We need a robot that sits in the driver's seat of an ordinary van and drives it with the van's own controls. The customers are research groups who have driving software and sensors, but no van that takes electric commands. Two are waiting, so the first units have to reach them this year. After that I expect about 5 a year. Parts and labour should stay under €30,000 each. Our small machine shop has no money for tooling that only pays off in hundreds, and one fitter does all the assembly.

The van is left-hand drive with three pedals, manual gears and a key. Nothing on it may be drilled or removed, and that includes the foam seat. Two people lift the robot in, so 60 kg at most, and it may reach 800 mm to the right of the seat's middle. Wheel height and column angle must be set by hand. The pedals sit 110 and 120 mm apart, with pads 40 to 75 mm wide. The clutch travels 190 mm and the others 130. They need 250 N (clutch), 350 N (brake) and 200 N (accelerator), and should move at 0.8 m/s. The wheel is 390 mm with a 32 mm rim, on a column 33° above level: 50 Nm, 700°/s, 3.5 turns lock to lock. The gear knob is 40 to 50 mm, on a 450 mm lever. It moves 200 mm across and 250 mm fore and aft, with 300 N into gear and 1.2 m/s in between. The key needs 2 Nm through 120°.

Amplifiers and computer live in a rack behind, which gives 48 V at 1,500 W, plus 24 V. If power fails, the accelerator must let go and the brake must go on by itself. The passenger needs a stop button, the people behind need a screen, and the operator should be able to teach the gears by leading the robot by hand.

The designer's answer:

**A machine that pushes hard and sits on foam**

Nothing may be bolted down, so every control force returns through the seat. Clutch and brake together push 600 N. Each leg hinges on a tube below its own axis, so its thrust runs from shoe to tube, at about 22° to level: 556 N rearward and 225 N upward. The backrest takes the rearward part through a plate behind the base. The line of thrust meets that plate 40 to 50 mm below its top edge, so pushing the pedals does not tip the robot over it. Against the lift stands the weight of a 45 kg robot, 441 N. If power fails with the clutch down, the brake's spring can raise the push to 790 N, which lifts 296 N, still less than the weight.

Shifting gear is the harder case: 300 N sideways while the clutch lifts 94 N. At a friction of 0.4 the seat needs 750 N of down force, and weight leaves only 347 N. A strap round the cushion must add about 400 N, or 200 N on each side; it is rated 2.5 kN. A second strap goes round the backrest. The foam will still give, so every hand on a control needs some freedom.

**Three legs in a 110 mm pedal pitch**

A motor beside its leg tube, joined by a belt, needs 62.5 mm between axes plus 30 and 19 mm of half widths. That is 111.5 mm, more than the pitch. In line, motor and fork are at most 66 mm wide, and the motor's tail lies over the base, where there is room.

The screw has to be fast and run backwards when power fails. A 5 mm lead would need 9,600 rpm for 0.8 m/s. A 12 mm ball screw with 20 mm lead needs 2,400 rpm, and its 28° lead angle lets the pedal's spring push it back. A 400 W motor gives 1.27 Nm × 2π × 0.9 / 0.020 m, about 355 N after small losses.

A pedal on a 300 mm arm leaves its chord by about 15 mm over 190 mm, so each leg can rock up to 3° each way on polymer bushes in a fork. The forks clamp anywhere along one 31.75 mm cross tube, which sets the pedal spacing. A bronze ring and a bronze bush guide the 25.4 mm rod. The shoe sits on a ball joint, with jaws set to pads of 38 to 76 mm.

**A brake that goes on without power**

A holding brake on the motor would freeze the pedal where it was. A 450 N gas spring under the brake leg pushes the rod out instead, and the motor holds it back. The spring lies 32 mm off the rod's axis, so at full reach it presses the two guides, 108 mm apart, with 450 × 32 / 108 = 133 N each. At a friction of 0.15 that costs 40 N, and 0.1 Nm allowed for the drag of screw and motor costs another 35 N. That leaves 375 N on the pedal at 20 °C; a 250 N spring would leave 193 N of the 350 N needed.

At 450 to 540 N over a 20 mm lead, holding back takes 1.43 to 1.72 Nm, more than the other legs' 1.27 Nm. The brake leg therefore has a 600 W motor with 1.91 Nm in the same 60 mm frame, and it is hot all day.

**Turning the van's own wheel**

Fitting our own wheel would mean removing the van's. A friction roller needs 256 N at the rim, so over 500 N of squeeze at a friction of 0.5, and one slip loses the angle. We grip the rim with four rubber-lined hooks drawn in from outside by two hand nuts. They hold by friction too, but with more in reserve: at 800 N from each nut the hooks press with about 1,800 N in all, which holds 900 N at a friction of 0.5, and 65 Nm at the rim is 333 N.

The 750 W motor gives 2.4 Nm × 25 × 0.9 = 54 Nm, and 65 Nm at peak. The gearbox (90 Nm), torque sensor (100 Nm) and spring coupling (80 Nm) all stand above that. The coupling takes up misalignment as the seat sinks. It has no slip hub, so the motor's encoder knows the wheel angle as long as the hooks hold. At the hub, 65 Nm on a 12.5 mm radius presses the key with 5.2 kN. Over 4 × 28 mm that is 46 MPa, carried by 7075 aluminium.

The gearbox is right-angled, so its motor hangs down between the uprights instead of continuing the column's line toward the backrest. Star knobs set its height in 92 mm slots and its angle in 53° arc slots.

**Reaching the gear lever without filling the cab**

A swinging arm 450 mm long would need 135 Nm at its shoulder, far more than the steering drive. Two crossed slides reuse the legs' motor, bearings and screw pattern and give the same force over the whole gate: 210 and 260 mm of stroke, 335 N rated. The cross slide's screw starts 648 mm right of the seat's middle. An in-line motor as on the legs would end 249 mm further out, at 897 mm. A 1:1 belt folds it back under the slide, and the robot ends at about 700 mm.

A square tube reaches forward to the knob, 358 mm from the saddle's middle. With 300 N sideways the tube sees 53 MPa at its screw holes, and each carriage about 300 × 358 / 63 + 150 = 1.9 kN against a rating of 11.4 kN. The low-hanging knob also rolls each carriage with about 26 Nm, which is to be checked against the rail's moment rating and tested.

In a gate corner the knob stands 160 mm off centre and sinks 450 − √(450² − 160²) = 29 mm. The cup therefore floats ±45 mm on a ball spline, which also lets it lift clear of the knob. The screws run backwards and there are no brakes, so the operator can lead the arm by a knob on top.

**The key**

A small 24 V gearmotor sits on a link that swings and slides under one lever. It turns a forked holder through a flexible shaft that slides ±10 mm, so the seat can move without bending the key.

**What five a year asks of the shapes**

No moulds or castings. Flat pieces are laser-cut 6061 plate, with tapped and countersunk holes made in drill jigs. Blocks are milled with cutter-sized corner radii. Round pieces are turned, and the frame's rails are sawn slotted profile. The two belt covers are printed in PA12, and sheet guards are bent. Aluminium keeps the lift possible: the base plate weighs 1.3 kg and would weigh 3.8 kg in steel. Motors, screws, rails, gearbox, sensors and star knobs are bought, with one motor type on four axes and a stronger one in the same frame on the brake.

**Leads, assembly and service**

Servomotor leads run across the frame and over the left arm to two connectors beside the seat, one for power and one for signals. Leads to the moving slide roll in a loop between two clips, and spiral cords follow the rods. A box on the left upright fuses the 24 V for the sensors and the key motor, and drives that motor.

The fitter builds the base and rail first and each leg on the bench, then threads the legs onto the cross tube. Slides, stand, wheel clamp and key arm follow, then the leads, the display and the backrest strap. The price of closed forks is that removing a leg means taking off the left tube holder and drawing the tube.

**Check against the brief**

- Nothing drilled or removed: met. Grip on the foam under a hard shift: to be tested.
- 60 kg: met by estimate. The budget is 45 kg; with every screw, plug and cord it may come to about 52 kg, to be weighed.
- 800 mm to the right: met, about 700 mm.
- Height and column angle by hand: met. The stand's lean also needs a key, because two M8 screws pinch the braces.
- Pedal spacing and pads: met, with only 6 mm between the clutch and brake shoes. Travel: met, 210 mm and 150 mm.
- Pedal force: met, 355 N rated on clutch and accelerator. The brake's 1.91 Nm gives 535 N, and its spring adds at least 450 − 40 = 410 N at 20 °C after friction in the guides.
- Pedal speed: met, 1.0 m/s.
- Steering: met by the drive, 54 Nm rated and 65 Nm at peak, 800°/s and ±650°, on the given wheel and column. The hooks' grip on the rim is to be tested.
- Gears: met, 335 N, 1.5 m/s, a gate of 200 × 250 mm and knobs of 38 to 50 mm. Full force at full speed exceeds the motor's 400 W, and the roll load on the carriages is to be tested.
- Key: met, a 3 Nm gearmotor run at 2 Nm, through 120°.
- Supply: 48 V met. Steering, clutch and one gear slide at the brief's limits take 611 + 200 + 360 = 1,171 W at the shafts, and the brake's motor turns its holding current into heat on top. At 0.9 in screws and gearbox the motors must give 1,301 W, and their own losses would take the draw past the 1,440 W of the 30 A bus. The rack must stagger these moves or have its buffer sized for them; then 1,500 W is to be tested.
- Power failure: the brake's 350 N is not assured. The spring leaves 375 N at full reach after estimated drag, but at 0 °C its gas has lost 7%, which leaves 347 N. Spring and motor must be sized up together, since the motor already holds 1.72 of its 1.91 Nm. That stop, the accelerator's return against motor drag, and the heat of the brake's motor as it holds the spring back are to be tested before any robot goes to a customer. If the accelerator's own spring can't beat about 35 N of drag, its leg needs a return spring, which isn't in the model yet.
- Stop button: fitted, but not yet in safe reach. The passenger would have to reach past the moving gear hand, so the button must go outside the slides. Its plate bends about 7 mm under a 150 N slap.
- Screen: met, 11 inches, facing the rear. Hand teaching: met by estimate, against about 35 N of drag from screw and motor and 20 N from belt and carriages on each slide.
- €30,000: not costed; parts and hours have to be added up before the first order. The shared motor, bought drives, plate and profile serve it.
- First two units this year: not shown; delivery times of the bought drives have to be asked for.

design.py (build123d, millimetres) builds the pieces and their assembly, and ends with product, the parts list, where each made piece names the folder of its shop programs. Its other words: bodies: what moves as one, the first standing still; joins: how the copies of a body hold; joints: a tree, each at 0 in the pose drawn; stops: copies that meet at the end of a range; couples: gears, screws, belts and cables; springs: their two ends; cables: drawn only; order: each copy with the way it comes from, and how far; show: about six seconds of the product at work; stands: false if it is held, hung or bolted down; mounted: what a wall, door or bench holds; yearly: how many are made in a year; spec: the ratings, loads, sizes and flows of such a product; drives: what moves each axis; tools: tool points with their payload. Part 1 of 5:

FILE: design.py
"""Seat-mounted driving robot: three pedal legs, steering drive, gear arm and key arm.
The van drives toward -x, the connector plate beside the seat ends at z = 0, and the steering axis lies in y = 0."""

from functools import cache
from math import asin, atan2, cos, degrees, hypot, pi, radians, sin, tan

from build123d import *


# ---- Stock and threads
THIN_SHEET, SHEET, PLATE_5, PLATE_6, PLATE_8, PLATE_10, PLATE_13 = 1.21, 1.9, 4.76, 6.35, 7.94, 9.53, 12.7
PITCH = {3: 0.5, 4: 0.7, 5: 0.8, 6: 1, 8: 1.25, 10: 1.5, 12: 1.75}
CLEAR = {3: 3.4, 4: 4.5, 5: 5.5, 6: 6.6, 8: 9, 10: 11, 12: 13}
CAP_HEAD = {3: 5.5, 4: 7, 5: 8.5, 6: 10, 8: 13, 10: 16, 12: 18}
HEX_KEY = {3: 2.5, 4: 3, 5: 4, 6: 5, 8: 6, 10: 8, 12: 10}
WASHER = {5: (5.3, 10, 1), 6: (6.4, 12, 1.6), 8: (8.4, 16, 1.6), 10: (10.5, 20, 2)}  # bore, outside, thickness
SLIT, LEAD_IN, SHAFT_LEAD_IN = 2, 0.4, 1
SMALL_KEY, HUB_KEY = (6, 20, 6, 3.5), (8, 36, 7, 4)  # DIN 6885 on 20 and 25 mm shafts: width, length, height, depth in the shaft

# ---- Seat frame
BASE_Z, BASE_FRONT, BASE_REAR, BASE_HALF = 207, -97, 135, 210
BASE_WINDOWS, BASE_CLIP = ([(-35, 35), (59, 120)], (-165, -10)), (47, -152)
SIDE_Y = 205  # outer faces of the side plates
SIDE_IN = SIDE_Y - PLATE_10
SIDE_OUTLINE = [(-50, BASE_Z), (BASE_REAR, BASE_Z), (BASE_REAR, 335), (-21, 362)]
SIDE_SCREW_X = (-25, 45, 115)
BOLLARDS, BOLLARD_D, BOLLARD_WAIST, BOLLARD_L, BOLLARD_RIM = [(-6, 255), (46, 253)], 34, 20, 21, 7
CUSHION, STRAP_EYE = (265, -95, -185), (20.5, 30, 3)  # half width, flank and underside from the bollards; bore, outside, thickness
PROFILE, PROFILE_SLOT, PROFILE_LIP, PROFILE_CORE = 45, 10, 3.5, 10.2  # 45 x 45, light, slot 10
RAIL_X, RAIL_Z, RAIL_FROM, RAIL_TO = BASE_FRONT + PROFILE / 2, BASE_Z + PROFILE / 2, -280, 610
RAIL_SCREW_Y = (-165, -55, 55, 165)
ARM_Y, ARM_L, ARM_KEY_HOLE = (RAIL_FROM + PROFILE / 2, 217.5), 113, 8.5
CROSS_X, CROSS_Z, CROSS_D, CROSS_WALL = -233, 247, 31.75, 3.175
CROSS_SEAT = 31.9  # takes the drawn tube at its largest
HOLDER_T, HOLDER_NOSE, HOLDER_TAIL, HOLDER_TOP, HOLDER_CLAMP = 20, -35, 105, 26, -26
HOLDER_SCREW_X, HOLDER_POCKETS, HOLDER_POCKET = (48, 88), [(21, 39), (57, 79)], (34, 15)  # the pockets face the arm
HOLDER_Y = (RAIL_FROM, ARM_Y[1] - PROFILE / 2)  # faces that lie on the arms
BACK_X, BACK_Z, RECLINE = 153, 475, 14
BACK_BAR, SPACER_D, SPACER_SPIGOT = 19.05, 15.875, (12, 5)  # the spigot passes the brace and reaches into the bar
CHEEK_FRONT, CHEEK_REAR, CHEEK_TOP, CHEEK_FOOT = -13, 45, 14, -235
CHEEK_IN = SIDE_IN - PLATE_8
CHEEK_SCREWS = [(0, -160), (0, -220)]
BACK_SCREWS, BACK_HALF, BACK_LOW = (-8, -100, -192), 202, -205  # behind the seat's bolster
BACK_WINDOW, BACK_WINDOW_PITCH = (56, 70), (76, 100)
STRAP_AT, STRAP_W, STRAP_T, STRAP_X, STRAP_SLOT = -33, 25, 1.2, 3, (34, 8)
STRAP_ROUND = [(60, 280), (135, 280), (170, 200)]  # round the backrest

# ---- Stand
PIVOT_X, PIVOT_Z, LEAN, PIVOT_D = 4, 338, 6.3, 15.875
UPRIGHT_W, UPRIGHT_T, UPRIGHT_Y, UPRIGHT_FOOT, UPRIGHT_TOP = 50, 25, 135, -22, 403
UPRIGHT_IN = UPRIGHT_Y - UPRIGHT_T
KNOB_SLOT, UPRIGHT_SLOT, BRACE_KNOB, TILT_KNOB = 10.5, (290, 382), 237, 362
UPRIGHT_LINES, UPRIGHT_PEGS = 15, 17
UPRIGHT_POCKETS, UPRIGHT_FLUTES, UPRIGHT_SPINE = [(20, 55), (80, 115), (142, 220)], [(20, 220), (254, 388)], 16
BRACE_W, BRACE_SLOT = 38, (105, 212)
COLLAR_R, COLLAR_T, COLLAR_EAR, COLLAR_CLAMP, COLLAR_JAW = 19, 16, -27, -20, 10
TILT_R, TILT_SLOT, TILT_EDGE, TILT_TOP, TILT_REAR, TILT_LOW = 80, (175, 228), 96, 22, 47, -28
GUIDE_T, GUIDE_BOLT, GUIDE_SCREW = 15, (36, 1), (36, -16)
CRADLE_W, CRADLE_END, CRADLE_SCREW = 22, 11, 18
BOX_W, BOX_L, BOX_H, BOX_WALL, BOX_FLOOR, BOX_AT = 80, 125, 45, 4.5, 5, (16, 97.5)
BOX_CORNER, BOX_SEAM, BOX_SCREW_Y, BOX_PORT_Z = (33.5, 56), (-50, 0.8, 0.4), 30, 29
BOX_LID_SCREWS, BOX_REAR_SCREWS = ([(x, side * BOX_CORNER[1]) for side in (-1, 1)] for x in (BOX_CORNER[0], -BOX_CORNER[0]))  # the front ones
BOX_SOCKET_Y, BOX_GLAND_Y, BOX_POST, BOX_SCREW_SUNK = 30, 33, 13, 9.5
BOARD_W, BOARD_L, BOARD_T, BOARD_HOLES, BOARD_LIFT = 60, 96, 1.6, (50, 86), 6
BOARD_PLUGS = {"supply": (-14, -30), "key": (14, -30), "signals": (-14, 30), "sensors": (14, 30)}

# ---- Steering: z along the column from the rim's plane, x upward in that plane
COLUMN, WHEEL_TURN, TILT_PIVOT = 33, 3, (-55, 470)
RIM_R, RIM_D, LINER_T, LINER_SQUEEZE = 179, 32, 2, 0.3
BAR_Y, BAR_HALF, BAR_W, BAR_Z, BAR_HOLES = 165, 94, 30, 34, 14
HOOK_R = hypot(BAR_Y, BAR_HALF)
HOOK_W, HOOK_OUT, HOOK_IN, HOOK_LOW = 38, 26, -13, -24
CUP_D, CUP_H, CUP_FLOOR = 20, 9, 2
SLIDE_Z, SLIDE_IN, SLIDE_SCREW, SLIDE_TRAVEL = BAR_Z + PLATE_8, 83, 106, (-3, 24)  # the hooks clear the rim 21 mm out
BRIDGE_TOP, BRIDGE_T, BRIDGE_RISER, BRIDGE_FOOT, BRIDGE_END = 96, 11, (77, 88), (52, 66), 145
BRIDGE_LUG, DRAW_Z, DRAW_DEEP = (20, (66, 79), 42), SLIDE_Z + PLATE_13 / 2, 9  # lug for the screws that draw the hooks onto the rim: width, span, foot
BRIDGE_W, BRIDGE_NECK, BRIDGE_WINDOW = 64, 52, (22, 45, 7)
HUB_PLATE, HUB_PLATE_SCREWS = (76, 92), (60, 66)
HUB_Z, HUB_D, HUB_END, HUB_PILOT, HUB_CIRCLE, SHAFT_D, STUB = BRIDGE_TOP + PLATE_8, 50, 146, 18, 35, 20, 23
HUB_STUB_D, HUB_STUB, HUB_FILLET, HUB_KEY_Z = 25, 42, 1.5, 22
COUPLING_L, COUPLING_D, COUPLING_RING = 122, 40, 47
SENSOR_Z, SENSOR_L, SENSOR_W, SENSOR_TOP, SENSOR_LOW, SENSOR_PLUG = 279, 75, 40, 20, -44, 40
GEARBOX_Z, GEARBOX_L, GEARBOX_HALF, GEARBOX_TOP, GEARBOX_MOTOR, GEARBOX_WEB, GEAR_RATIO = 426, 116, 55, 62, -160, -34, 25
STAY_W, STAY_L, STAY_H, STAY_BEND, STAY_SCREWS = 34, 45, 36, 2, (35, 26, 20)  # screws: along, up, across

# ---- Servomotors: flange, length, flange thickness, pilot, bolt circle, screw, shaft, shaft length
SMALL_MOTOR = (60, 175, 8, 50, 70, 5, 14, 30)
LARGE_MOTOR = (100, 140, 10, 95, 115, 8, 19, 40)
POWER_PLUG, ENCODER_PLUG = (23, 60, 24), (16, 32, 19)  # thread, reach and height of the lead's outlet

# ---- Ball screw and its fixed bearing, the same in legs and slides: z from the screw's shoulder
SCREW_D, SCREW_LEAD, SCREW_L, SELECT_SCREW_L = 12, 20, 350, 300
NUT_D, NUT_L, NUT_NOSE, NUT_THREAD, NUT_HOME = 24, 36, 12, 20, 9
BEARING, TIP_BEARING, TIP_SEAT = (8, 22, 7), (6, 19, 6), 19.02  # the tip bearing floats in its seat
CAP_D, CAP_T, CAP_BORE, CAP_CIRCLE, CAP_LAND, BUFFER_T = 37.5, 4, 19, 29, (21.6, 0.5), 5  # the land nips the outer rings before the cap can seat
JOURNAL_D, FLAT_DEEP, HUB_OUTSIDE, HUB_SCREW = 6, 0.5, 28, (-10, -3.5)  # clamp hubs of couplings and pulleys

# ---- Legs: z toward the pedal from the motor's face, x upward
LEG_Y, LEG_SLOPE, LEG_STROKE, LEG_BACK = (-110, 0, 120), 26, (210, 150, 150), 50
BRACKET_T, BRACKET_LUG, BRACKET_FRONT, BRACKET_TUBE, LUG_R = 12, 40, 56, (-46, 34), 21
BRACKET_LOW = BRACKET_TUBE[0] - LUG_R
PIVOT_BUSH = (32, 36, 12, 43, 2)  # bore, seat, length, flange, its thickness
FORK_W, FORK_GAP, FORK_T, FORK_LOW, FORK_CLAMP, LEG_SWING = 66, 44.4, 40, -38, -30, 3  # the leg rocks in its fork as the pedal swings
HEAD_D, HEAD_COLLAR, HEAD_ROOM, HEAD_CIRCLE = 50, 53, 32, 39
HEAD_FROM, HEAD_SHOULDER, HEAD_STEP, HEAD_TO, HEAD_PINS = 10, 74, 82, 107, 96
COUPLER_Z, COUPLER_SCREWS = (14, 46), (19, 41)
POST_Z, TAIL_POST, PLUG_Z = 32, -160, 46
TUBE_D, TUBE_WALL, TUBE_END, TUBE_SPIGOT = 38.1, 3.175, 427, 37.7
ROD_D, ROD_WALL, ROD_END, ROD_THREAD, ROD_PLAY = 25.4, 4.76, 520, 18, 0.3  # the play takes drawn tube and its coat
ROD_KEY, ROD_KEY_FLOOR, ROD_GROOVE = (6, 24, 5.2), 10, 15  # the groove runs on past the stroke, so that the buffer takes the blow
ROD_TAPS = ((NUT_THREAD, 11, 13), (ROD_THREAD, 14, 17))  # at the nut and at the load cell: thread, its depth, depth drilled
BUSH_L, BUSH_FLANGE, BUSH_KEY, BUSH_PINS, RING_L, RING_LIP, WIPER = 30, 6, 13.5, 12, 34, 3, (32, 3)
LEG_NUT = HEAD_SHOULDER + NUT_HOME + LEG_BACK
ROD_FROM = LEG_NUT + NUT_L + RING_LIP
CELL_L, BALL_Z = 33, 584
SHOE_PLATE, SHOE_BACK, SHOE_EAR, SHOE_GAP, SHOE_GRIP = (36, 104, 6), 18, 11, 14.2, 29.6
PAD_W, PAD_RANGE, PAD_GAP, JAW_L, JAW_WALL, JAW_LIP = 60, (38, 76), 11, 30, 12, (8, 4)  # the lips squeeze a 12 mm rubber pad
SPRING_X, SPRING_TUBE, SPRING_ROD, SPRING_STROKE = -32, (18, 292), 8, 250  # gas spring under the brake leg
SPRING_CLAMP_T, SPRING_CLAMP_WALL, SPRING_CLAMP_JAW, SPRING_CLAMP_SCREW = 12, 4, 8, 6
TIES, TIE_BAND, TIE_EYE = (129, 173), (4.8, 1.3), 26  # they hold the brake leg's cord down, clear of the wheel clamp

# ---- Gear slides: z along the screw, x upward
SELECT_STROKE, ENGAGE_STROKE, SELECT_AT, ENGAGE_X, CROSSING = 210, 260, (-19, 648), 290, 26.5  # the gates take 200 and 250
BED_TOP, BED_LAND, BED_SEAT, BED_NEAR, BED_EXTRA, BED_SCREW_Y, BED_PIN_Y = -14, -9, -10.5, 33, 142, 26, 18
BED_UNDER, BED_MID = BED_TOP - PLATE_10, BED_TOP - PLATE_10 / 2
SELECT_EDGES, ENGAGE_EDGES, BED_EAR, BED_SHOULDER = (33, 64), (17, 56), (78, 48), (7, 4.5)  # edges on the rail's side: of the pockets, of the bed
BED_POCKETS, BED_POCKET_Y, BED_POCKET_DEEP, HOME_AT = [(32, 223), (247, 284)], -25, 7, (-15, 235)
GUIDE_Y, GUIDE_W, GUIDE_FROM, GUIDE_EXTRA, GUIDE_PITCH, GUIDE_H = 45, 15, 10, 130, 60, 28
CARRIAGE_PITCH, CARRIAGE_HOLES, SADDLE_HOME, SADDLE_L = 63, 26, 76, 110
DECK = BED_SEAT + GUIDE_H
BLOCK_HALF, BLOCK_TAIL, BLOCK_SCREW_Y, NUT_BLOCK_T, NUT_BLOCK_H, HORN_W, END_BLOCK_T, END_BUFFER_T = 21, 32, 15.5, 14, 26, 9, 12, 15
SLIDE_HOME = CAP_T + END_BUFFER_T
GUARD_FROM, GUARD_TOP, GUARD_FAR, GUARD_SLOT, GUARD_OVERRUN, GUARD_SCREWS = 5, 16, 27, 10.5, 8, (24, 183)  # the slots are too narrow for a finger
DRIVE_T, DRIVE_TOP, DRIVE_HALF, DRIVE_STEP, DRIVE_MOTOR, BELT_CENTRES = 16, 24, 33, -28, -8, 62.5
PULLEY_TEETH, BELT_PITCH, BELT_W, PULLEY_Z, COVER_H = 20, 5, 9, -20.5, 29
BELT_SET = (-1, 4)  # the motor slides so far to tighten and to slacken the belt
COVER_SCREWS = [(x, side * y) for x, y in ((16, 25), (-BELT_CENTRES, 29)) for side in (-1, 1)]

# ---- Gear hand: z up from the top of its block, on the spindle
GEAR_BAR, GEAR_BAR_WALL, GEAR_BAR_Y, GEAR_BAR_SCREWS, GEAR_BAR_PINS, HAND_REACH = 25.4, 3.175, -88, 33, 47, 358
HAND_H, HAND_HALF, HAND_REAR, HAND_NOSE, HAND_JAW = 36, 25, 33, -56, 12
HAND_SPIGOT, HAND_SPIGOT_W, HAND_SCREWS = (40, 85), 18.9, (51, 75)  # inside the bar
COLUMN_D, COLUMN_H, COLUMN_PLATE, TIE_PITCH, TIE_SUNK = 34.925, 52, 44, 32, 15
KNOB_D, KNOB_HUB, KNOB_H, KNOB_SCREWS = 60, 42, 22, 33
SPLINE_D, SPLINE_NUT, SPLINE_NUTS, SLEEVE_D, SPINDLE_CAP = 14.5, (23, 40), (-56, -8), 30, (22, 5)  # ball spline 15
FLOAT, PARK_Z, PARK_STUD = (-45, 45), -12, 20  # the knob sinks 29 mm in the gate's corners, and the cup lifts 35 mm to clear it
SPINDLE_LOW, SPINDLE_TOP = SPLINE_NUTS[0] - FLOAT[1], SPLINE_NUTS[1] + SPLINE_NUT[1] - FLOAT[0]
HAND_CELL, GEAR_CUP, GEAR_CUP_BORE, GEAR_CUP_H, GEAR_CUP_TOP, GEAR_CUP_SCREW = 22, 80, 68, 47, 12, -39
GEAR_KNOB, THRUST_PAD = 44, (12, 4)  # three pads take knobs of 38 to 50 mm just under their middle
THRUST_SCREW, SHORT_THRUST_SCREW = 40, 20  # the long one carries the knob, and the two short ones pass the key arm

# ---- Key arm, stop button, connectors, display
KEY_AT, KEY_ELBOW, KEY_ARM_W, KEY_SCREW_X, KEY_CIRCLE, KEY_PILOT = (-586, 406), -470, 30, (-190, -130), 28, 22
KEY_LEVER, KEY_SET = 76, 20  # the link swings about its lever and slides so far each way
KEY_SHAFT, KEY_SLIDE, KEY_FORK, KEY_FORK_L, KEY_SLOT, KEY_GRIP, KEY_HEAD = (10, 136), 10, (26, 24), 38, 12, 27, 7
STOP_AT, STOP_BOX, STOP_SCREWS, STOP_NECK, UNDER_SCREW_X = (-372, 208), (60, 40), 44, 28, (-190, -130)
HOOD_PITCH, HOOD_DROP, HOOD_NECK, HOOD, HOOD_FOOT, HOOD_SCREWS = 68, 156.5, 66, (64, 120, 76), (144, 5), (45, 132)  # housings of size 24 B
HOOD_GLAND, POWER_D, SIGNAL_D, POWER_CIRCLE, SIGNAL_PITCH = (50, 10, 34), 10, 6, 24, 8.5  # gland: thread, its length, height
DISPLAY_AT, DISPLAY_TURN, DISPLAY, SCREEN, VESA = (-437, 385, 632), (7, 6), (275, 215, 34), (222, 158), 75
MOUNT_AT, MOUNT_SCREWS, MOUNT_FOOT, MOUNT_PLATE, MOUNT_BALL = 45, 44, 8, 3, 30
SPLITTER_AT, SPLITTER, SPLITTER_PITCH, SPLITTER_SCREWS, PORT_H = (-27, 100), (32, 176, 18), (15, 24), 164, 40  # sensor distributor
CORD_D, HAND_POST = 3.6, (26, 19)
CLIP, LOOP_CLIP, CLIP_Y, LOOP_CLIP_AT = (24, 15, 26, 6), (18, 12, 22, 4), 215, (29, 210)  # P-clips: bore, width, reach, screw


# ======================================================================== features
CUT = Mode.SUBTRACT
UP, DOWN, EAST, WEST, NORTH, SOUTH = (0, 0, 1), (0, 0, -1), (1, 0, 0), (-1, 0, 0), (0, 1, 0), (0, -1, 0)


def facing(point, way=UP, x=None):
    """A place whose z points along way."""
    return Location(Plane(point, x_dir=x, z_dir=way))


def grid(across, along, z=0):
    return [(i * across / 2, j * along / 2, z) for i in (-1, 1) for j in (-1, 1)]


def ring(circle, count, start, z=0):
    return [(circle / 2 * cos(a), circle / 2 * sin(a), z) for a in (radians(start + 360 * k / count) for k in range(count))]


def rod(d, z0, z1, mode=Mode.ADD):
    with Locations((0, 0, (z0 + z1) / 2)):
        Cylinder(d / 2, abs(z1 - z0), mode=mode)


def block(xs, ys, zs, mode=Mode.ADD):
    with Locations(tuple(sum(span) / 2 for span in (xs, ys, zs))):
        Box(*(abs(b - a) for a, b in (xs, ys, zs)), mode=mode)


def about(size):
    return -size / 2, size / 2


def window(xs, ys, r, mode=CUT):
    """A rounded rectangle of a sketch, between these edges."""
    with Locations((sum(xs) / 2, sum(ys) / 2)):
        RectangleRounded(abs(xs[1] - xs[0]), abs(ys[1] - ys[0]), r, mode=mode)


def section(*points):
    """Half the section of a round piece, as (diameter, z), to be revolved about z."""
    return Plane.XZ * Face(Wire.make_polygon([(d / 2, z) for d, z in points]))


def holes(places, d, deep, way=UP):
    with Locations(*(facing(p, way) for p in places)):
        rod(d, 0, -deep, CUT)


def tapped(places, m, deep, way=UP):
    """Blind threads, drilled three pitches deeper."""
    holes(places, m, deep, way)
    holes(places, round(m - PITCH[m], 1), deep + 3 * PITCH[m], way)


def counterbored(places, m, deep, sunk, way=UP):
    holes(places, CLEAR[m], deep, way)
    holes(places, CAP_HEAD[m] + 1, sunk, way)


def countersunk(places, m, deep, way=UP):
    holes(places, CLEAR[m], deep, way)
    with Locations(*(facing(p, way) for p in places)):
        Cone(m / 2, 1.12 * m, 0.62 * m, align=(Align.CENTER, Align.CENTER, Align.MAX), mode=CUT)


def lead_in(part, d, z=None, by=LEAD_IN):
    """Chamfers the round edges of that diameter, or the one at that height."""
    chamfer([e for e in part.edges().filter_by(GeomType.CIRCLE) if abs(2 * e.radius - d) < 0.01 and (z is None or abs(e.arc_center.Z - z) < 0.01)], by)


def keyway(z, shaft=SHAFT_D, key=SMALL_KEY):
    wide, long, _, sunk = key
    with BuildSketch(Plane((shaft / 2 - sunk, 0, z), x_dir=UP, z_dir=EAST)) as way:
        SlotOverall(long, wide)
    extrude(way.sketch, sunk, mode=CUT)


def on(frame, x, y, z):
    return (frame * Pos(x, y, z)).position


def seen_in(frame, point):
    return tuple((frame.inverse() * Pos(point)).position)


def along(frame, way):
    return on(frame, *way) - frame.position


# ======================================================================== frames
def side_view(x, z, turn=0, y=0):
    """x rearward, y upward, z toward the driver's door."""
    return Pos(x, y, z) * Location(Plane.XZ) * Rot(0, 0, turn)


SIDE = side_view(0, 0)
BACK = side_view(BACK_X, BACK_Z, -RECLINE)
STAND = side_view(PIVOT_X, PIVOT_Z, LEAN)
TILT = STAND * Pos(0, TILT_KNOB)
BRACE_TO = on(STAND, 0, BRACE_KNOB, 0) - BACK.position
BRACE = side_view(BACK_X, BACK_Z, degrees(atan2(BRACE_TO.Z, BRACE_TO.X)))
BOX = STAND * facing((*BOX_AT, UPRIGHT_IN), DOWN, WEST)
STEER = Pos(TILT.position) * Rot(0, 90 - COLUMN, 0) * Rot(0, 0, 180) * Pos(-TILT_PIVOT[0], 0, -TILT_PIVOT[1])
WHEEL = STEER * Rot(0, 0, WHEEL_TURN)
GEARBOX = STEER * Pos(0, 0, GEARBOX_Z)
STEER_MOTOR = GEARBOX * facing((GEARBOX_MOTOR, 0, 0), EAST, NORTH)
LEGS = [Pos(CROSS_X, y, CROSS_Z) * Rot(0, -90 - LEG_SLOPE, 0) * Pos(-BRACKET_TUBE[0], 0, -BRACKET_TUBE[1]) for y in LEG_Y]
SELECT = facing((*SELECT_AT, BASE_Z + PROFILE - BED_UNDER), SOUTH, UP)
SELECT_MID, ENGAGE_MID = SADDLE_HOME + SELECT_STROKE / 2, SADDLE_HOME + ENGAGE_STROKE / 2
ENGAGE = facing((ENGAGE_X, SELECT_AT[1] - SELECT_MID + CROSSING, SELECT.position.Z + DECK - BED_UNDER), WEST, UP)
SLIDES = [(SELECT, SELECT_STROKE, SELECT_SCREW_L, 1), (ENGAGE, ENGAGE_STROKE, SCREW_L, -1)]  # frame, stroke, screw, side of the rail
SPINDLES = [leg * Pos(0, 0, HEAD_SHOULDER) for leg in LEGS] + [SELECT, ENGAGE]
MOTORS = LEGS + [at * facing((-BELT_CENTRES, 0, DRIVE_MOTOR), DOWN, NORTH) for at in (SELECT, ENGAGE)]
HAND = Pos(on(ENGAGE, DECK, GEAR_BAR_Y, ENGAGE_MID + HAND_REACH))
CUP = HAND * Pos(0, 0, SPINDLE_LOW - HAND_CELL)
KEY_Y = ARM_Y[1] + PROFILE / 2
KEY_ARM = side_view(*KEY_AT, y=KEY_Y + PLATE_13)
KEY = KEY_ARM * Pos(0, 0, -PLATE_8)
SCREEN_AT = Pos(DISPLAY_AT) * Rot(0, 0, -DISPLAY_TURN[0]) * Rot(0, -DISPLAY_TURN[1], 0) * facing((0, 0, 0), EAST, NORTH)
KEY_KNEE = Vector(KEY_ELBOW - KEY_AT[0], RAIL_Z - KEY_AT[1])
ON_KEY_ARM = facing(KEY_KNEE - KEY_KNEE.normalized() * MOUNT_AT, DOWN, KEY_KNEE)
MOUNT = KEY_ARM * ON_KEY_ARM
KEY_WAY = KEY_KNEE.normalized()

# ---- Holes that two pieces share
CHEEK_ON_SIDE = [seen_in(SIDE, on(BACK, x, y, 0))[:2] for x, y in CHEEK_SCREWS]
BOX_ON_UPRIGHT = [BOX_AT[1] + side * BOX_SCREW_Y for side in (-1, 1)]
CRADLE_MID = TILT_PIVOT[1] - TILT_R / 2
CRADLE_T = UPRIGHT_IN - PLATE_8 - GEARBOX_HALF
CAP_SCREWS = ring(CAP_CIRCLE, 3, 60)
MOTOR_SCREWS = ring(SMALL_MOTOR[4], 4, 45)
HEAD_SCREWS = ring(HEAD_CIRCLE, 4, 15)
SELECT_BED_SCREWS = [(SELECT_AT[0] - RAIL_X, z) for z in (54, 144, 204, 324)]
NUT_BLOCK_Z = SLIDE_HOME + NUT_L - SADDLE_HOME + NUT_BLOCK_T / 2  # from the saddle's middle


def guide_holes(stroke):
    count = (stroke + GUIDE_EXTRA - 12) // GUIDE_PITCH + 1
    return [(k - (count - 1) / 2) * GUIDE_PITCH for k in range(count)]


def carriage_holes(side):
    """(y, z) from the saddle's middle."""
    return [(side * GUIDE_Y + y, end * CARRIAGE_PITCH / 2 + z) for end in (-1, 1) for y, z, _ in grid(CARRIAGE_HOLES, CARRIAGE_HOLES)]


NUT_BLOCK_HOLES = [(side * BLOCK_SCREW_Y, NUT_BLOCK_Z) for side in (-1, 1)]


# ======================================================================== seat frame
@cache
def make_base_plate():
    with BuildPart() as plate:
        with BuildSketch():
            with Locations(((BASE_FRONT + BASE_REAR) / 2, 0)):
                RectangleRounded(BASE_REAR - BASE_FRONT, 2 * BASE_HALF, 4)
            for xs in BASE_WINDOWS[0]:
                window(xs, BASE_WINDOWS[1], 12)
        extrude(amount=-PLATE_6)
        countersunk([(x, side * (SIDE_Y - PLATE_10 / 2), -PLATE_6) for x in SIDE_SCREW_X for side in (-1, 1)], 5, PLATE_6, DOWN)
        countersunk([(RAIL_X, y, -PLATE_6) for y in RAIL_SCREW_Y], 6, PLATE_6, DOWN)
        holes([(SPLITTER_AT[0], SPLITTER_AT[1] + y, 0) for y in about(SPLITTER_SCREWS)], 4, PLATE_6)
        holes([(*BASE_CLIP, 0)], 6, PLATE_6)
    return plate.part


def side_plate(far):
    """Its origin lies on the pivot, on the inner face."""
    here = lambda points: [(x - PIVOT_X, z - PIVOT_Z, PLATE_10) for x, z in points]
    with BuildPart() as plate:
        with BuildSketch() as outline:
            Polygon(*(p[:2] for p in here(SIDE_OUTLINE)), align=None)
            fillet(outline.vertices(), 2)
        extrude(amount=PLATE_10)
        countersunk([(0, 0, PLATE_10)], 8, PLATE_10)
        holes(here(BOLLARDS + CHEEK_ON_SIDE), 8, PLATE_10)
        tapped([(x - PIVOT_X, BASE_Z - PIVOT_Z, PLATE_10 / 2) for x in SIDE_SCREW_X], 5, 15, SOUTH)
        if far:
            mirror(about=Plane.XY, mode=Mode.REPLACE)
    return plate.part


@cache
def make_left_side_plate():
    return side_plate(False)


@cache
def make_right_side_plate():
    return side_plate(True)


@cache
def make_bollard():
    """Takes an eye of the seat strap, on the front or the rear pair as the seat needs."""
    with BuildPart() as bollard:
        revolve(section((0, 0), (BOLLARD_WAIST, 0), (BOLLARD_WAIST, BOLLARD_L - BOLLARD_RIM), (BOLLARD_D, BOLLARD_L - BOLLARD_RIM),
                        (BOLLARD_D, BOLLARD_L - 1), (BOLLARD_D - 2, BOLLARD_L), (0, BOLLARD_L)))
        countersunk([(0, 0, BOLLARD_L)], 8, BOLLARD_L)
    return bollard.part


def profile_section():
    half, lip = PROFILE / 2, PROFILE / 2 - PROFILE_LIP
    groove = [(half + 1, PROFILE_SLOT / 2), (lip, PROFILE_SLOT / 2), (lip, 11), (12.5, 11), (8.5, 7)]
    with BuildSketch() as profile:
        RectangleRounded(PROFILE, PROFILE, 3)
        Circle(PROFILE_CORE / 2, mode=CUT)
        with PolarLocations(0, 4):
            Polygon(*groove, *((x, -y) for x, y in groove[::-1]), align=None, mode=CUT)
        with GridLocations(33.4, 33.4, 2, 2):
            RectangleRounded(8.4, 8.4, 1.5, mode=CUT)
    return profile.sketch


@cache
def make_cross_rail():
    with BuildPart() as rail:
        extrude(profile_section(), RAIL_TO - RAIL_FROM)
        holes([(PROFILE / 2, 0, y - RAIL_FROM) for y in ARM_Y], ARM_KEY_HOLE, PROFILE, EAST)  # for the key of the arms' screws
    return rail.part


@cache
def make_side_arm():
    with BuildPart() as arm:
        extrude(profile_section(), ARM_L)
        holes([(0, 0, 0)], 12, 30, DOWN)
    return arm.part


@cache
def make_tube_holder():
    low, slot = BASE_Z - CROSS_Z, RAIL_Z - CROSS_Z
    with BuildPart() as holder:
        with BuildSketch() as outline:
            Polygon((HOLDER_NOSE, -12), (-14, low), (HOLDER_TAIL, low), (HOLDER_TAIL, low + PROFILE), (45, low + PROFILE), (22, HOLDER_TOP),
                    (-13, HOLDER_TOP), (-17, 14), (HOLDER_NOSE, 14), align=None)
            fillet(outline.vertices(), 4.5)
            Circle(CROSS_SEAT / 2, mode=CUT)
        extrude(amount=HOLDER_T)
        lead_in(holder, CROSS_SEAT)
        with BuildSketch():
            for xs in HOLDER_POCKETS:
                window(xs, [slot + y for y in about(HOLDER_POCKET[0])], 5.5, Mode.ADD)
        extrude(amount=HOLDER_POCKET[1], mode=CUT)
        holes([(x, slot, HOLDER_T) for x in HOLDER_SCREW_X], CLEAR[8], HOLDER_T)
        holes([(HOLDER_CLAMP, 20, HOLDER_T / 2)], CLEAR[6], 20, NORTH)
        holes([(HOLDER_CLAMP, 0, HOLDER_T / 2)], 6, -low, NORTH)
        block((HOLDER_NOSE, 0), about(SLIT), (0, HOLDER_T), CUT)
    return holder.part


CROSS_FROM, CROSS_L = HOLDER_Y[0] - HOLDER_T, HOLDER_Y[1] - HOLDER_Y[0] + HOLDER_T


@cache
def make_cross_tube():
    with BuildPart() as tube:
        rod(CROSS_D, 0, CROSS_L)
        rod(CROSS_D - 2 * CROSS_WALL, 0, CROSS_L, CUT)
        lead_in(tube, CROSS_D, by=SHAFT_LEAD_IN)
    return tube.part


def cheek(far):
    with BuildPart() as plate:
        with BuildSketch() as outline:
            Polygon((CHEEK_FRONT, CHEEK_TOP), (CHEEK_FRONT, -150), (-24, -175), (-24, CHEEK_FOOT), (CHEEK_REAR, CHEEK_FOOT), (CHEEK_REAR, CHEEK_TOP), align=None)
            fillet(outline.vertices(), 12)
            with Locations((STRAP_X - STRAP_SLOT[1] / 2, STRAP_AT)):
                SlotOverall(*STRAP_SLOT, rotation=90, mode=CUT)
        extrude(amount=PLATE_8)
        countersunk([(0, 0, PLATE_8)], 8, PLATE_8)
        holes([(x, y, PLATE_8) for x, y in CHEEK_SCREWS], CLEAR[8], PLATE_8)
        tapped([(CHEEK_REAR, y, PLATE_8 / 2) for y in BACK_SCREWS], 4, 11, EAST)
        if far:
            mirror(about=Plane.XY, mode=Mode.REPLACE)
    return plate.part


@cache
def make_left_cheek():
    return cheek(False)


@cache
def make_right_cheek():
    return cheek(True)


BACK_PLATE_SCREWS = [(side * (SIDE_IN - PLATE_8 / 2), y, PLATE_6) for side in (-1, 1) for y in BACK_SCREWS]


@cache
def make_back_plate():
    with BuildPart() as plate:
        with BuildSketch():
            with Locations((0, (BACK_LOW + 2) / 2)):
                RectangleRounded(2 * BACK_HALF, 2 - BACK_LOW, 5)
                with GridLocations(*BACK_WINDOW_PITCH, 5, 2):
                    SlotOverall(BACK_WINDOW[1], BACK_WINDOW[0], rotation=90, mode=CUT)
        extrude(amount=PLATE_6)
        countersunk(BACK_PLATE_SCREWS, 4, PLATE_6)
    return plate.part


@cache
def make_back_bar():
    seat, deep = SPACER_SPIGOT[0] + 0.1, SPACER_SPIGOT[1] + 0.5
    with BuildPart() as bar:
        Box(BACK_BAR, BACK_BAR, 2 * UPRIGHT_Y)
        for side in (-1, 1):
            tapped([(0, 0, side * UPRIGHT_Y)], 8, 22, (0, 0, side))
            revolve(section(*((d, side * (UPRIGHT_Y - z)) for d, z in ((0, 0), (seat, 0), (seat, deep), (0, deep + 0.3 * seat)))), mode=CUT)
    return bar.part


@cache
def make_back_spacer():
    spigot, tip, long = SPACER_SPIGOT[0], -PLATE_8 - SPACER_SPIGOT[1], CHEEK_IN - UPRIGHT_Y - PLATE_8
    with BuildPart() as spacer:
        revolve(section((8.5, tip), (spigot, tip), (spigot, 0), (SPACER_D, 0), (SPACER_D, long), (8.5, long)))
        lead_in(spacer, spigot, tip)
        lead_in(spacer, SPACER_D, long, SHAFT_LEAD_IN)
    return spacer.part


@cache
def make_strap():
    """Passes through the cheeks' slots and round the backrest."""
    half = [(STRAP_X, SIDE_IN + 1), *STRAP_ROUND]
    with BuildPart() as strap:
        with BuildSketch() as inside:
            Polygon(*half, *((x, -y) for x, y in half[::-1]), align=None)
            fillet(inside.vertices().filter_by(lambda v: v.X > STRAP_X + 1), 60)
        extrude(offset(inside.sketch, STRAP_T, mode=Mode.PRIVATE), STRAP_W / 2, both=True)
        extrude(inside.sketch, STRAP_W / 2, both=True, mode=CUT)
        block((STRAP_ROUND[-1][0], STRAP_ROUND[-1][0] + 10), about(45), about(STRAP_W + 8))  # cam buckle
    return strap.part


@cache
def make_seat_strap():
    """From a bollard on each side, round the cushion; its origin lies between the bollards"""
    wide, flank, under = CUSHION
    eye = SIDE_Y + BOLLARD_L - BOLLARD_RIM - 2  # the strap's pull draws each eye against its bollard's rim
    half = [(eye, -12), (eye, BASE_Z - BOLLARDS[0][1] - 12), (wide, flank), (wide, under)]
    with BuildPart() as strap:
        with BuildSketch(Plane.YZ, mode=Mode.PRIVATE) as inside:
            Polygon(*half, *((-y, z) for y, z in half[::-1]), align=None)
            fillet(inside.vertices().filter_by(lambda v: v.Y < -12), 25)
        extrude(offset(inside.sketch, STRAP_T, mode=Mode.PRIVATE), STRAP_W / 2, both=True)
        extrude(inside.sketch, STRAP_W / 2, both=True, mode=CUT)
        block(about(STRAP_W), about(3 * wide), (-13, 0), CUT)
        for side in (-1, 1):
            with Locations(facing((0, side * eye, 0), (0, side, 0))):
                rod(STRAP_EYE[1], -1, STRAP_EYE[2] - 1)
                rod(STRAP_EYE[0], -1, STRAP_EYE[2], CUT)
        block(about(STRAP_W + 8), about(45), (under - 10, under))  # cam buckle
    return strap.part


# ======================================================================== stand
@cache
def make_pivot_shaft():
    with BuildPart() as shaft:
        rod(PIVOT_D, -SIDE_IN, SIDE_IN)
        lead_in(shaft, PIVOT_D, by=SHAFT_LEAD_IN)
        for side in (-1, 1):
            tapped([(0, 0, side * SIDE_IN)], 8, 18, (0, 0, side))
    return shaft.part


@cache
def make_upright():
    ends = (UPRIGHT_FOOT, UPRIGHT_TOP)
    with BuildPart() as upright:
        block(about(UPRIGHT_W), ends, (0, UPRIGHT_T))
        block(about(KNOB_SLOT), ends, (UPRIGHT_T - 3, UPRIGHT_T), CUT)
        with GridLocations(2 * UPRIGHT_LINES, 1, 2, 1):
            block(about(4.2), ends, (UPRIGHT_T - 1, UPRIGHT_T), CUT)
        with BuildSketch():
            with Locations((0, sum(UPRIGHT_SLOT) / 2)):
                SlotCenterToCenter(UPRIGHT_SLOT[1] - UPRIGHT_SLOT[0], KNOB_SLOT, rotation=90)
            Circle(8)
        extrude(amount=UPRIGHT_T, mode=CUT)
        lead_in(upright, 16, 0)
        with BuildSketch():
            for span in UPRIGHT_POCKETS:
                window(about(UPRIGHT_W - 10), span, 5.5, Mode.ADD)
            for span in UPRIGHT_FLUTES:
                for side in (-1, 1):
                    window((side * UPRIGHT_SPINE / 2, side * (UPRIGHT_W / 2 - 5)), span, 5.5, Mode.ADD)
        extrude(amount=UPRIGHT_T - 7, mode=CUT)
        holes([(0, BRACE_KNOB, UPRIGHT_T)], 10, UPRIGHT_T)
        tapped([(0, y, 0) for y in BOX_ON_UPRIGHT], 5, 10, DOWN)
        holes([(side * UPRIGHT_PEGS, UPRIGHT_TOP, UPRIGHT_T / 2) for side in (-1, 1)], 5.5, 10, NORTH)
    return upright.part


@cache
def make_upright_cap():
    with BuildPart() as cap:
        block(about(UPRIGHT_W), about(UPRIGHT_T), (0, 4))
        chamfer(cap.edges().group_by(Axis.Z)[-1], 0.8)
        with GridLocations(2 * UPRIGHT_PEGS, 1, 2, 1):
            rod(5.55, 0, -8)
    return cap.part


@cache
def make_collar():
    with BuildPart() as collar:
        with BuildSketch() as outline:
            Polygon((COLLAR_EAR, -COLLAR_JAW), (-11, -COLLAR_JAW), (-11, -COLLAR_R), (COLLAR_R, -COLLAR_R), (COLLAR_R, COLLAR_R), (-11, COLLAR_R), (-11, COLLAR_JAW), (COLLAR_EAR, COLLAR_JAW), align=None)
            fillet(outline.vertices().group_by(Axis.X)[-1], COLLAR_R - 1)
            fillet(outline.vertices().filter_by(lambda v: v.X == -11 and abs(v.Y) == COLLAR_R), 4)
            fillet(outline.vertices().filter_by(lambda v: v.X == -11 and abs(v.Y) == COLLAR_JAW), 4.5)
            Circle(PIVOT_D / 2 + 0.025, mode=CUT)
        extrude(amount=COLLAR_T)
        lead_in(collar, PIVOT_D + 0.05)
        holes([(COLLAR_CLAMP, COLLAR_JAW, COLLAR_T / 2)], CLEAR[6], COLLAR_JAW, NORTH)
        holes([(COLLAR_CLAMP, 0, COLLAR_T / 2)], 6, COLLAR_JAW, NORTH)
        block((COLLAR_EAR, 0), about(SLIT), (0, COLLAR_T), CUT)
    return collar.part


@cache
def make_brace():
    with BuildPart() as brace:
        with BuildSketch():
            SlotCenterPoint((BRACE_SLOT[1] / 2, 0), (0, 0), BRACE_W)
            SlotCenterPoint((sum(BRACE_SLOT) / 2, 0), (BRACE_SLOT[0], 0), KNOB_SLOT, mode=CUT)
            Circle(SPACER_SPIGOT[0] / 2 + 0.15, mode=CUT)
        extrude(amount=PLATE_8)
    return brace.part


def tilt_plate(rear):
    polar = lambda r, a: (r * cos(radians(a)), r * sin(radians(a)))
    first, last = 180 - degrees(asin(TILT_TOP / TILT_EDGE)), TILT_SLOT[1] + 11
    with BuildPart() as plate:
        with BuildSketch() as outline:
            with BuildLine():
                Polyline(polar(TILT_EDGE, last), (-8, TILT_LOW), (rear, TILT_LOW), (rear, TILT_TOP), polar(TILT_EDGE, first))
                CenterArc((0, 0), TILT_EDGE, first, last - first)
            make_face()
            fillet(outline.vertices().sort_by(Axis.Y)[0], 12)
            fillet(outline.vertices().filter_by(lambda v: v.Y > TILT_LOW - 1), 4)
            SlotArc(Edge.make_circle(TILT_R, start_angle=TILT_SLOT[0], end_angle=TILT_SLOT[1]), KNOB_SLOT, mode=CUT)
            Circle(KNOB_SLOT / 2, mode=CUT)
        extrude(amount=PLATE_8)
    return plate.part


@cache
def make_left_tilt_plate():
    with BuildPart() as plate:
        add(tilt_plate(TILT_REAR))
        holes([(*GUIDE_BOLT, PLATE_8)], 8, PLATE_8)
        holes([(*GUIDE_SCREW, PLATE_8)], 5, PLATE_8)
    return plate.part


@cache
def make_right_tilt_plate():
    return tilt_plate(UPRIGHT_W / 2)


@cache
def make_guide_block():
    """Runs on the upright's rear edge and keeps the tilt plate square."""
    with BuildPart() as guide:
        block((UPRIGHT_W / 2 + 0.1, TILT_REAR), (TILT_LOW + 4, TILT_TOP), (0, GUIDE_T))
        fillet(guide.edges().filter_by(Axis.Z), 3)
        holes([(*GUIDE_BOLT, GUIDE_T)], CLEAR[8], GUIDE_T)
        holes([(*GUIDE_SCREW, GUIDE_T)], CLEAR[5], GUIDE_T)
    return guide.part


@cache
def make_cradle():
    with BuildPart() as cradle:
        with BuildSketch():
            SlotOverall(TILT_R + 2 * CRADLE_END, CRADLE_W)
        extrude(amount=CRADLE_T)
        tapped([(side * TILT_R / 2, 0, CRADLE_T) for side in (-1, 1)], 10, 23)
        counterbored([(side * CRADLE_SCREW, 0, CRADLE_T) for side in (-1, 1)], 8, CRADLE_T, 20)
        holes([(0, 0, CRADLE_T)], 14, CRADLE_T)
    return cradle.part


@cache
def make_junction_box():
    with BuildPart() as box:
        with BuildSketch():
            RectangleRounded(BOX_W, BOX_L, 4)
        extrude(amount=BOX_H)
        with BuildSketch(Plane.XY.offset(BOX_FLOOR)) as room:
            Rectangle(BOX_W - 2 * BOX_WALL, BOX_L - 2 * BOX_WALL)
            with GridLocations(BOX_W, BOX_L, 2, 2):
                Rectangle(2 * BOX_POST, 2 * BOX_POST, mode=CUT)
            fillet(room.vertices().filter_by(lambda v: abs(v.X) < BOX_W / 2 - 5 and abs(v.Y) < BOX_L / 2 - 5), 2)
            fillet(room.vertices().filter_by(lambda v: abs(v.X) > BOX_W / 2 - 5 or abs(v.Y) > BOX_L / 2 - 5), 6)
        extrude(amount=BOX_H, mode=CUT)
        tapped([(x, y, BOX_H) for x, y in BOX_LID_SCREWS], 4, 10)
        holes(BOX_REAR_SCREWS, 4.8, BOX_H, DOWN)
        holes(BOX_REAR_SCREWS, CAP_HEAD[4] + 1, BOX_SCREW_SUNK, DOWN)
        block(about(BOX_W), [BOX_SEAM[0] + y for y in about(BOX_SEAM[1])], (0, BOX_SEAM[2]), CUT)
        holes(grid(*BOARD_HOLES, BOX_FLOOR), 3, BOX_FLOOR)
        holes([(BOX_AT[0], side * BOX_SCREW_Y, BOX_FLOOR) for side in (-1, 1)], CLEAR[5], BOX_FLOOR)
        holes([(BOX_W / 2, BOX_SOCKET_Y, BOX_PORT_Z)], 20, BOX_WALL + 1, EAST)
        holes([(BOX_W / 2, -BOX_GLAND_Y, BOX_PORT_Z)], 16, BOX_WALL + 1, EAST)
        holes([(-BOX_W / 2, y, BOX_PORT_Z) for y in about(2 * BOX_GLAND_Y)], 12, BOX_WALL + 1, WEST)
    return box.part


@cache
def make_box_lid():
    with BuildPart() as lid:
        with BuildSketch():
            RectangleRounded(BOX_W, BOX_L, 4)
        extrude(amount=PLATE_5)
        countersunk([(x, y, PLATE_5) for x, y in BOX_LID_SCREWS], 4, PLATE_5)
        holes(BOX_REAR_SCREWS, 4, PLATE_5, DOWN)
    return lid.part


@cache
def make_junction_board():
    with BuildPart() as board:
        block(about(BOARD_W), about(BOARD_L), (0, BOARD_T))
        holes(grid(*BOARD_HOLES, BOARD_T), 3.2, BOARD_T)
    return board.part


# ======================================================================== steering
LINER_R = RIM_D / 2 - LINER_SQUEEZE


@cache
def make_rim_hook():
    """Its origin lies on its screw, in the rim's plane; x points outward."""
    seat = RIM_R - HOOK_R
    with BuildPart() as hook:
        with BuildSketch(Plane.XZ) as outline:
            Polygon((HOOK_IN, HOOK_LOW), (HOOK_OUT - 9, HOOK_LOW), (HOOK_OUT, HOOK_LOW + 9), (HOOK_OUT, BAR_Z - 7), (HOOK_OUT - 11, BAR_Z), (HOOK_IN, BAR_Z), align=None)
            fillet(outline.vertices(), 1)
            SlotCenterPoint((seat - 10, 0), (seat, 0), 2 * (LINER_R + LINER_T), mode=CUT)
        extrude(amount=HOOK_W / 2, both=True)
        holes([(0, 0, BAR_Z)], 8, BAR_Z)
    return hook.part


@cache
def make_rim_liner():
    with BuildPart() as liner:
        rod(2 * (LINER_R + LINER_T), *about(HOOK_W))
        rod(2 * LINER_R, *about(HOOK_W), CUT)
        split(bisect_by=Plane.YZ)
    return liner.part


@cache
def make_clamp_bar():
    with BuildPart() as bar:
        with BuildSketch():
            SlotCenterToCenter(2 * BAR_HALF, BAR_W)
        extrude(amount=PLATE_8)
        holes([(side * BAR_HALF, 0, PLATE_8) for side in (-1, 1)], CLEAR[8], PLATE_8)
        holes([(side * (BAR_HALF - BAR_HOLES), 0, PLATE_8) for side in (-1, 1)], 3.2, PLATE_8)
        holes([(0, 0, PLATE_8)], 8, PLATE_8)
    return bar.part


@cache
def make_screw_cup():
    with BuildPart() as cup:
        revolve(section((0, 0), (CUP_D, 0), (CUP_D, CUP_H - 0.5), (CUP_D - 1, CUP_H), (0, CUP_H)))
        counterbored([(0, 0, CUP_H)], 8, CUP_H, CUP_H - CUP_FLOOR)
    return cup.part


@cache
def make_bridge_slide():
    with BuildPart() as slide:
        block(about(BAR_W - 0.1), (SLIDE_IN, BAR_Y + BAR_W / 2), (0, PLATE_13))
        fillet(slide.edges().filter_by(Axis.Z).group_by(Axis.Y)[0], 8.5)
        fillet(slide.edges().filter_by(Axis.Z).group_by(Axis.Y)[-1], 4)
        tapped([(0, SLIDE_IN, PLATE_13 / 2)], 6, DRAW_DEEP + 2, SOUTH)
        holes([(0, BAR_Y, PLATE_13)], CLEAR[8], PLATE_13)
        holes([(0, SLIDE_SCREW, PLATE_13)], 8, PLATE_13)
    return slide.part


@cache
def make_bridge():
    """Arches over the wheel's hub; its origin lies in its top face."""
    low, foot = (z - BRIDGE_TOP for z in BRIDGE_FOOT)
    wide, lug, under = BRIDGE_LUG
    with BuildPart() as bridge:
        with BuildSketch():
            RectangleRounded(BRIDGE_W, 2 * BRIDGE_END, 5)
        extrude(amount=low)
        with BuildSketch(mode=Mode.PRIVATE) as top:
            Rectangle(*HUB_PLATE)
            Rectangle(BRIDGE_NECK, 2 * BRIDGE_RISER[1])
            fillet(top.vertices().filter_by(lambda v: abs(v.X) < BRIDGE_W / 2 and abs(v.Y) < BRIDGE_RISER[0]), 8.5)
        block(about(BRIDGE_W), about(2 * BRIDGE_END), (foot, 0), CUT)
        extrude(top.sketch, foot)
        with BuildSketch(Plane.XY.offset(low)) as arch:
            Rectangle(2 * HUB_PLATE[0], 2 * BRIDGE_RISER[0])
            with GridLocations(1, sum(lug), 1, 2):
                Rectangle(wide, lug[1] - lug[0], mode=CUT)
            fillet(arch.vertices().filter_by(lambda v: abs(v.X) == wide / 2 and abs(v.Y) == BRIDGE_RISER[0]), 8.5)
        extrude(amount=-low - BRIDGE_T, mode=CUT)
        with BuildSketch(Plane.XY.offset(low)):
            with GridLocations(1, 2 * BRIDGE_END, 1, 2):
                RectangleRounded(BAR_W, 2 * (BRIDGE_END - SLIDE_IN - SLIDE_TRAVEL[0]), 8.5)
        extrude(amount=SLIDE_Z + PLATE_13 - BRIDGE_FOOT[0], mode=CUT)
        for side in (-1, 1):
            block(about(wide), [side * y for y in lug], (under - BRIDGE_TOP, low))
            holes([(0, side * lug[0], DRAW_Z - BRIDGE_TOP)], CLEAR[6], BRIDGE_RISER[1] - lug[0], (0, -side, 0))
        with BuildSketch(Plane.XY.offset(foot)):
            with GridLocations(1, 2 * SLIDE_SCREW + sum(SLIDE_TRAVEL), 1, 2):
                RectangleRounded(*BRIDGE_WINDOW[:2], 8.5)
        extrude(amount=-BRIDGE_WINDOW[2], mode=CUT)
        with BuildSketch():
            with GridLocations(1, 2 * SLIDE_SCREW + sum(SLIDE_TRAVEL), 1, 2):
                SlotCenterToCenter(SLIDE_TRAVEL[1] - SLIDE_TRAVEL[0], CLEAR[8], rotation=90)
        extrude(amount=low, mode=CUT)
        holes(grid(*HUB_PLATE_SCREWS), 6, BRIDGE_T)
        holes([(0, 0, 0)], HUB_PILOT, BRIDGE_T)
    return bridge.part


@cache
def make_hub_plate():
    with BuildPart() as plate:
        with BuildSketch():
            RectangleRounded(*HUB_PLATE, 3)
        extrude(amount=PLATE_8)
        holes([(0, 0, PLATE_8)], HUB_PILOT, PLATE_8)
        countersunk(grid(*HUB_PLATE_SCREWS, PLATE_8), 6, PLATE_8)
        countersunk(ring(HUB_CIRCLE, 4, 45), 6, PLATE_8, DOWN)
    return plate.part

@cache
def make_wheel_hub():
    top, pilot = HUB_END - HUB_Z, HUB_PILOT - 0.04
    with BuildPart() as hub:
        revolve(section((0, -14), (pilot, -14), (pilot, 0), (HUB_D, 0), (HUB_D, top - 2), (HUB_D - 4, top), (HUB_STUB_D, top), (HUB_STUB_D, top + HUB_STUB), (0, top + HUB_STUB)))
        fillet(hub.edges().filter_by(GeomType.CIRCLE).filter_by(lambda e: abs(2 * e.radius - HUB_STUB_D) < 0.01).sort_by(Axis.Z)[0], HUB_FILLET)
        lead_in(hub, pilot, -14)
        lead_in(hub, HUB_STUB_D, top + HUB_STUB)
        tapped(ring(HUB_CIRCLE, 4, 45), 6, 14, DOWN)
        keyway(top + HUB_KEY_Z, HUB_STUB_D, HUB_KEY)
    return hub.part


def angle_section(along, up, t, r):
    """An L of sheet, with its outer corner at the origin."""
    with BuildSketch() as angle:
        Polygon((0, 0), (along, 0), (along, t), (t, t), (t, up), (0, up), align=None)
        fillet(angle.vertices().sort_by_distance((t, t))[0], r)
        fillet(angle.vertices().sort_by_distance((0, 0))[0], r + t)
    return angle.sketch


STAY_ON_SENSOR = [(STAY_SCREWS[0], SHEET, z) for z in about(STAY_SCREWS[2])]
STAY_ON_GEARBOX = [(SHEET, STAY_SCREWS[1], z) for z in about(STAY_SCREWS[2])]


@cache
def make_sensor_stay():
    with BuildPart() as stay:
        extrude(angle_section(STAY_L, STAY_H, SHEET, STAY_BEND), STAY_W / 2, both=True)
        holes(STAY_ON_SENSOR, CLEAR[4], SHEET, NORTH)
        holes(STAY_ON_GEARBOX, CLEAR[4], SHEET, EAST)
    return stay.part


# ======================================================================== legs
TUBE_FROM, TUBE_BORE, ROD_BORE = HEAD_SHOULDER + CAP_T, TUBE_D - 2 * TUBE_WALL, ROD_D - 2 * ROD_WALL


@cache
def make_leg_bracket():
    side, pilot = SMALL_MOTOR[0], SMALL_MOTOR[3]
    with BuildPart() as bracket:
        with BuildSketch() as outline:
            Rectangle(side, side)
            with Locations((BRACKET_LOW / 2, 0)):
                Rectangle(-BRACKET_LOW, BRACKET_LUG)
            fillet(outline.vertices().filter_by(lambda v: v.X == -side / 2 and abs(v.Y) == BRACKET_LUG / 2), 6.5)
            fillet(outline.vertices().filter_by(lambda v: abs(v.X) == abs(v.Y) or v.X == BRACKET_LOW), 3)
        extrude(amount=BRACKET_T)
        with BuildSketch():
            with Locations(((BRACKET_LOW - HEAD_D / 2 - 0.5) / 2, 0)):
                RectangleRounded(-BRACKET_LOW - HEAD_D / 2 - 0.5, BRACKET_LUG, 3)
        extrude(amount=BRACKET_FRONT)
        holes([(0, 0, 0)], pilot + 0.02, 3.2, DOWN)
        holes([(0, 0, BRACKET_T)], HEAD_D + 0.05, BRACKET_T - HEAD_FROM)
        holes([(0, 0, BRACKET_T)], 24, BRACKET_T)
        holes(MOTOR_SCREWS, 5, BRACKET_T, DOWN)
        countersunk([(x, y, 3.2) for x, y, _ in HEAD_SCREWS], 4, HEAD_FROM - 3.2, DOWN)
        holes([(BRACKET_TUBE[0], BRACKET_LUG / 2, BRACKET_TUBE[1])], PIVOT_BUSH[1], BRACKET_LUG, NORTH)
        lead_in(bracket, PIVOT_BUSH[1])
    return bracket.part


@cache
def make_leg_fork():
    """Clamped to the cross tube, it sets the leg across the van; its floor stops the leg's swing"""
    floor = -(LUG_R + FORK_T / 2 * sin(radians(LEG_SWING))) / cos(radians(LEG_SWING))
    with BuildPart() as fork:
        block((FORK_LOW, FORK_T / 2), about(FORK_W), about(FORK_T))
        fillet(fork.edges().filter_by(Axis.X), 3)
        block((floor, FORK_T / 2), about(FORK_GAP), about(FORK_T), CUT)
        holes([(0, FORK_W / 2, 0)], CROSS_SEAT, FORK_W, NORTH)
        chamfer(fork.faces().sort_by(Axis.Y)[-1].inner_wires()[0].edges(), LEAD_IN)  # the tube enters here
        holes([(FORK_CLAMP, 0, FORK_T / 2)], CLEAR[8], FORK_T / 2)
        holes([(FORK_CLAMP, 0, 0)], 8, FORK_T / 2)
        block((FORK_LOW, 0), about(FORK_W), about(SLIT), CUT)
    return fork.part


PLUG_WAY = (cos(radians(50)), -sin(radians(50)), 0)


@cache
def make_leg_head():
    seat, socket = HEAD_SHOULDER - 2 * BEARING[2], TUBE_SPIGOT + 0.1
    with BuildPart() as head:
        revolve(section((HEAD_ROOM, HEAD_FROM), (HEAD_D, HEAD_FROM), (HEAD_D, HEAD_STEP), (HEAD_COLLAR, HEAD_STEP + 1.5), (HEAD_COLLAR, HEAD_TO - 5), (HEAD_COLLAR - 6, HEAD_TO),
                        (socket, HEAD_TO), (socket, HEAD_SHOULDER), (BEARING[1], HEAD_SHOULDER), (BEARING[1], seat), (CAP_BORE, seat), (CAP_BORE, seat - 2), (HEAD_ROOM, seat - 2)))
        for d, z in ((HEAD_D, HEAD_FROM), (socket, HEAD_TO), (BEARING[1], HEAD_SHOULDER)):
            lead_in(head, d, z)
        tapped([(x, y, HEAD_FROM) for x, y, _ in HEAD_SCREWS], 4, 11, DOWN)
        tapped([(x, y, HEAD_SHOULDER) for x, y, _ in CAP_SCREWS], 3, 7)
        holes([(HUB_SCREW[0], -HEAD_D / 2, z) for z in COUPLER_SCREWS], 6.5, HEAD_D / 2, SOUTH)
        for side in (-1, 1):
            holes([(side * HEAD_COLLAR / 2, 0, HEAD_PINS)], 6, HEAD_COLLAR / 2, (side, 0, 0))
        holes([(0, HEAD_COLLAR / 2, HEAD_PINS)], 8, HEAD_COLLAR / 2, NORTH)
        holes([(HEAD_D / 2, 0, POST_Z)], 6, HEAD_D / 2, EAST)
        holes([Vector(PLUG_WAY) * HEAD_D / 2 + Vector(0, 0, PLUG_Z)], 10, HEAD_D / 2, PLUG_WAY)
    return head.part


@cache
def make_bearing_cap():
    land, proud = CAP_LAND
    with BuildPart() as cap:
        revolve(section((CAP_BORE, 0), (land, 0), (land, proud), (CAP_D, proud), (CAP_D, CAP_T), (CAP_BORE, CAP_T)))
        lead_in(cap, CAP_D, proud)
        countersunk([(x, y, CAP_T) for x, y, _ in CAP_SCREWS], 3, CAP_T)
    return cap.part


@cache
def make_leg_tube():
    with BuildPart() as tube:
        revolve(section((TUBE_BORE, TUBE_FROM), (TUBE_SPIGOT, TUBE_FROM), (TUBE_SPIGOT, HEAD_TO), (TUBE_D, HEAD_TO + 1), (TUBE_D, TUBE_END), (TUBE_BORE, TUBE_END)))
        lead_in(tube, TUBE_SPIGOT, TUBE_FROM)
        for side in (-1, 1):
            holes([(side * TUBE_D / 2, 0, HEAD_PINS)], 6.1, TUBE_D / 2, (side, 0, 0))
            holes([(0, side * TUBE_D / 2, TUBE_END - BUSH_PINS)], 3, TUBE_D / 2, (0, side, 0))
        holes([(0, TUBE_D / 2, HEAD_PINS)], 8.5, TUBE_D / 2, NORTH)
    return tube.part


def rod_key_slot(long, z, floor):
    with BuildSketch(Plane((-floor, 0, z), x_dir=UP, z_dir=WEST)) as slot:
        SlotOverall(long, ROD_KEY[0] + 0.1)
    return slot.sketch


@cache
def make_front_bush():
    bore, body, flange, seat = ROD_D + ROD_PLAY, TUBE_BORE - 0.15, TUBE_D - 0.1, BUSH_FLANGE - WIPER[1]
    with BuildPart() as bush:
        revolve(section((bore, -BUSH_L), (body, -BUSH_L), (body, 0), (flange, 0), (flange, BUSH_FLANGE - 1), (flange - 2, BUSH_FLANGE), (WIPER[0], BUSH_FLANGE), (WIPER[0], seat), (bore, seat)))
        lead_in(bush, body, -BUSH_L)
        lead_in(bush, bore, -BUSH_L)
        extrude(rod_key_slot(ROD_KEY[1] + 0.1, -BUSH_KEY, ROD_KEY_FLOOR), 6, mode=CUT)
        for side in (-1, 1):
            holes([(0, side * TUBE_D / 2, -BUSH_PINS)], 3.1, TUBE_D / 2, (0, side, 0))
    return bush.part
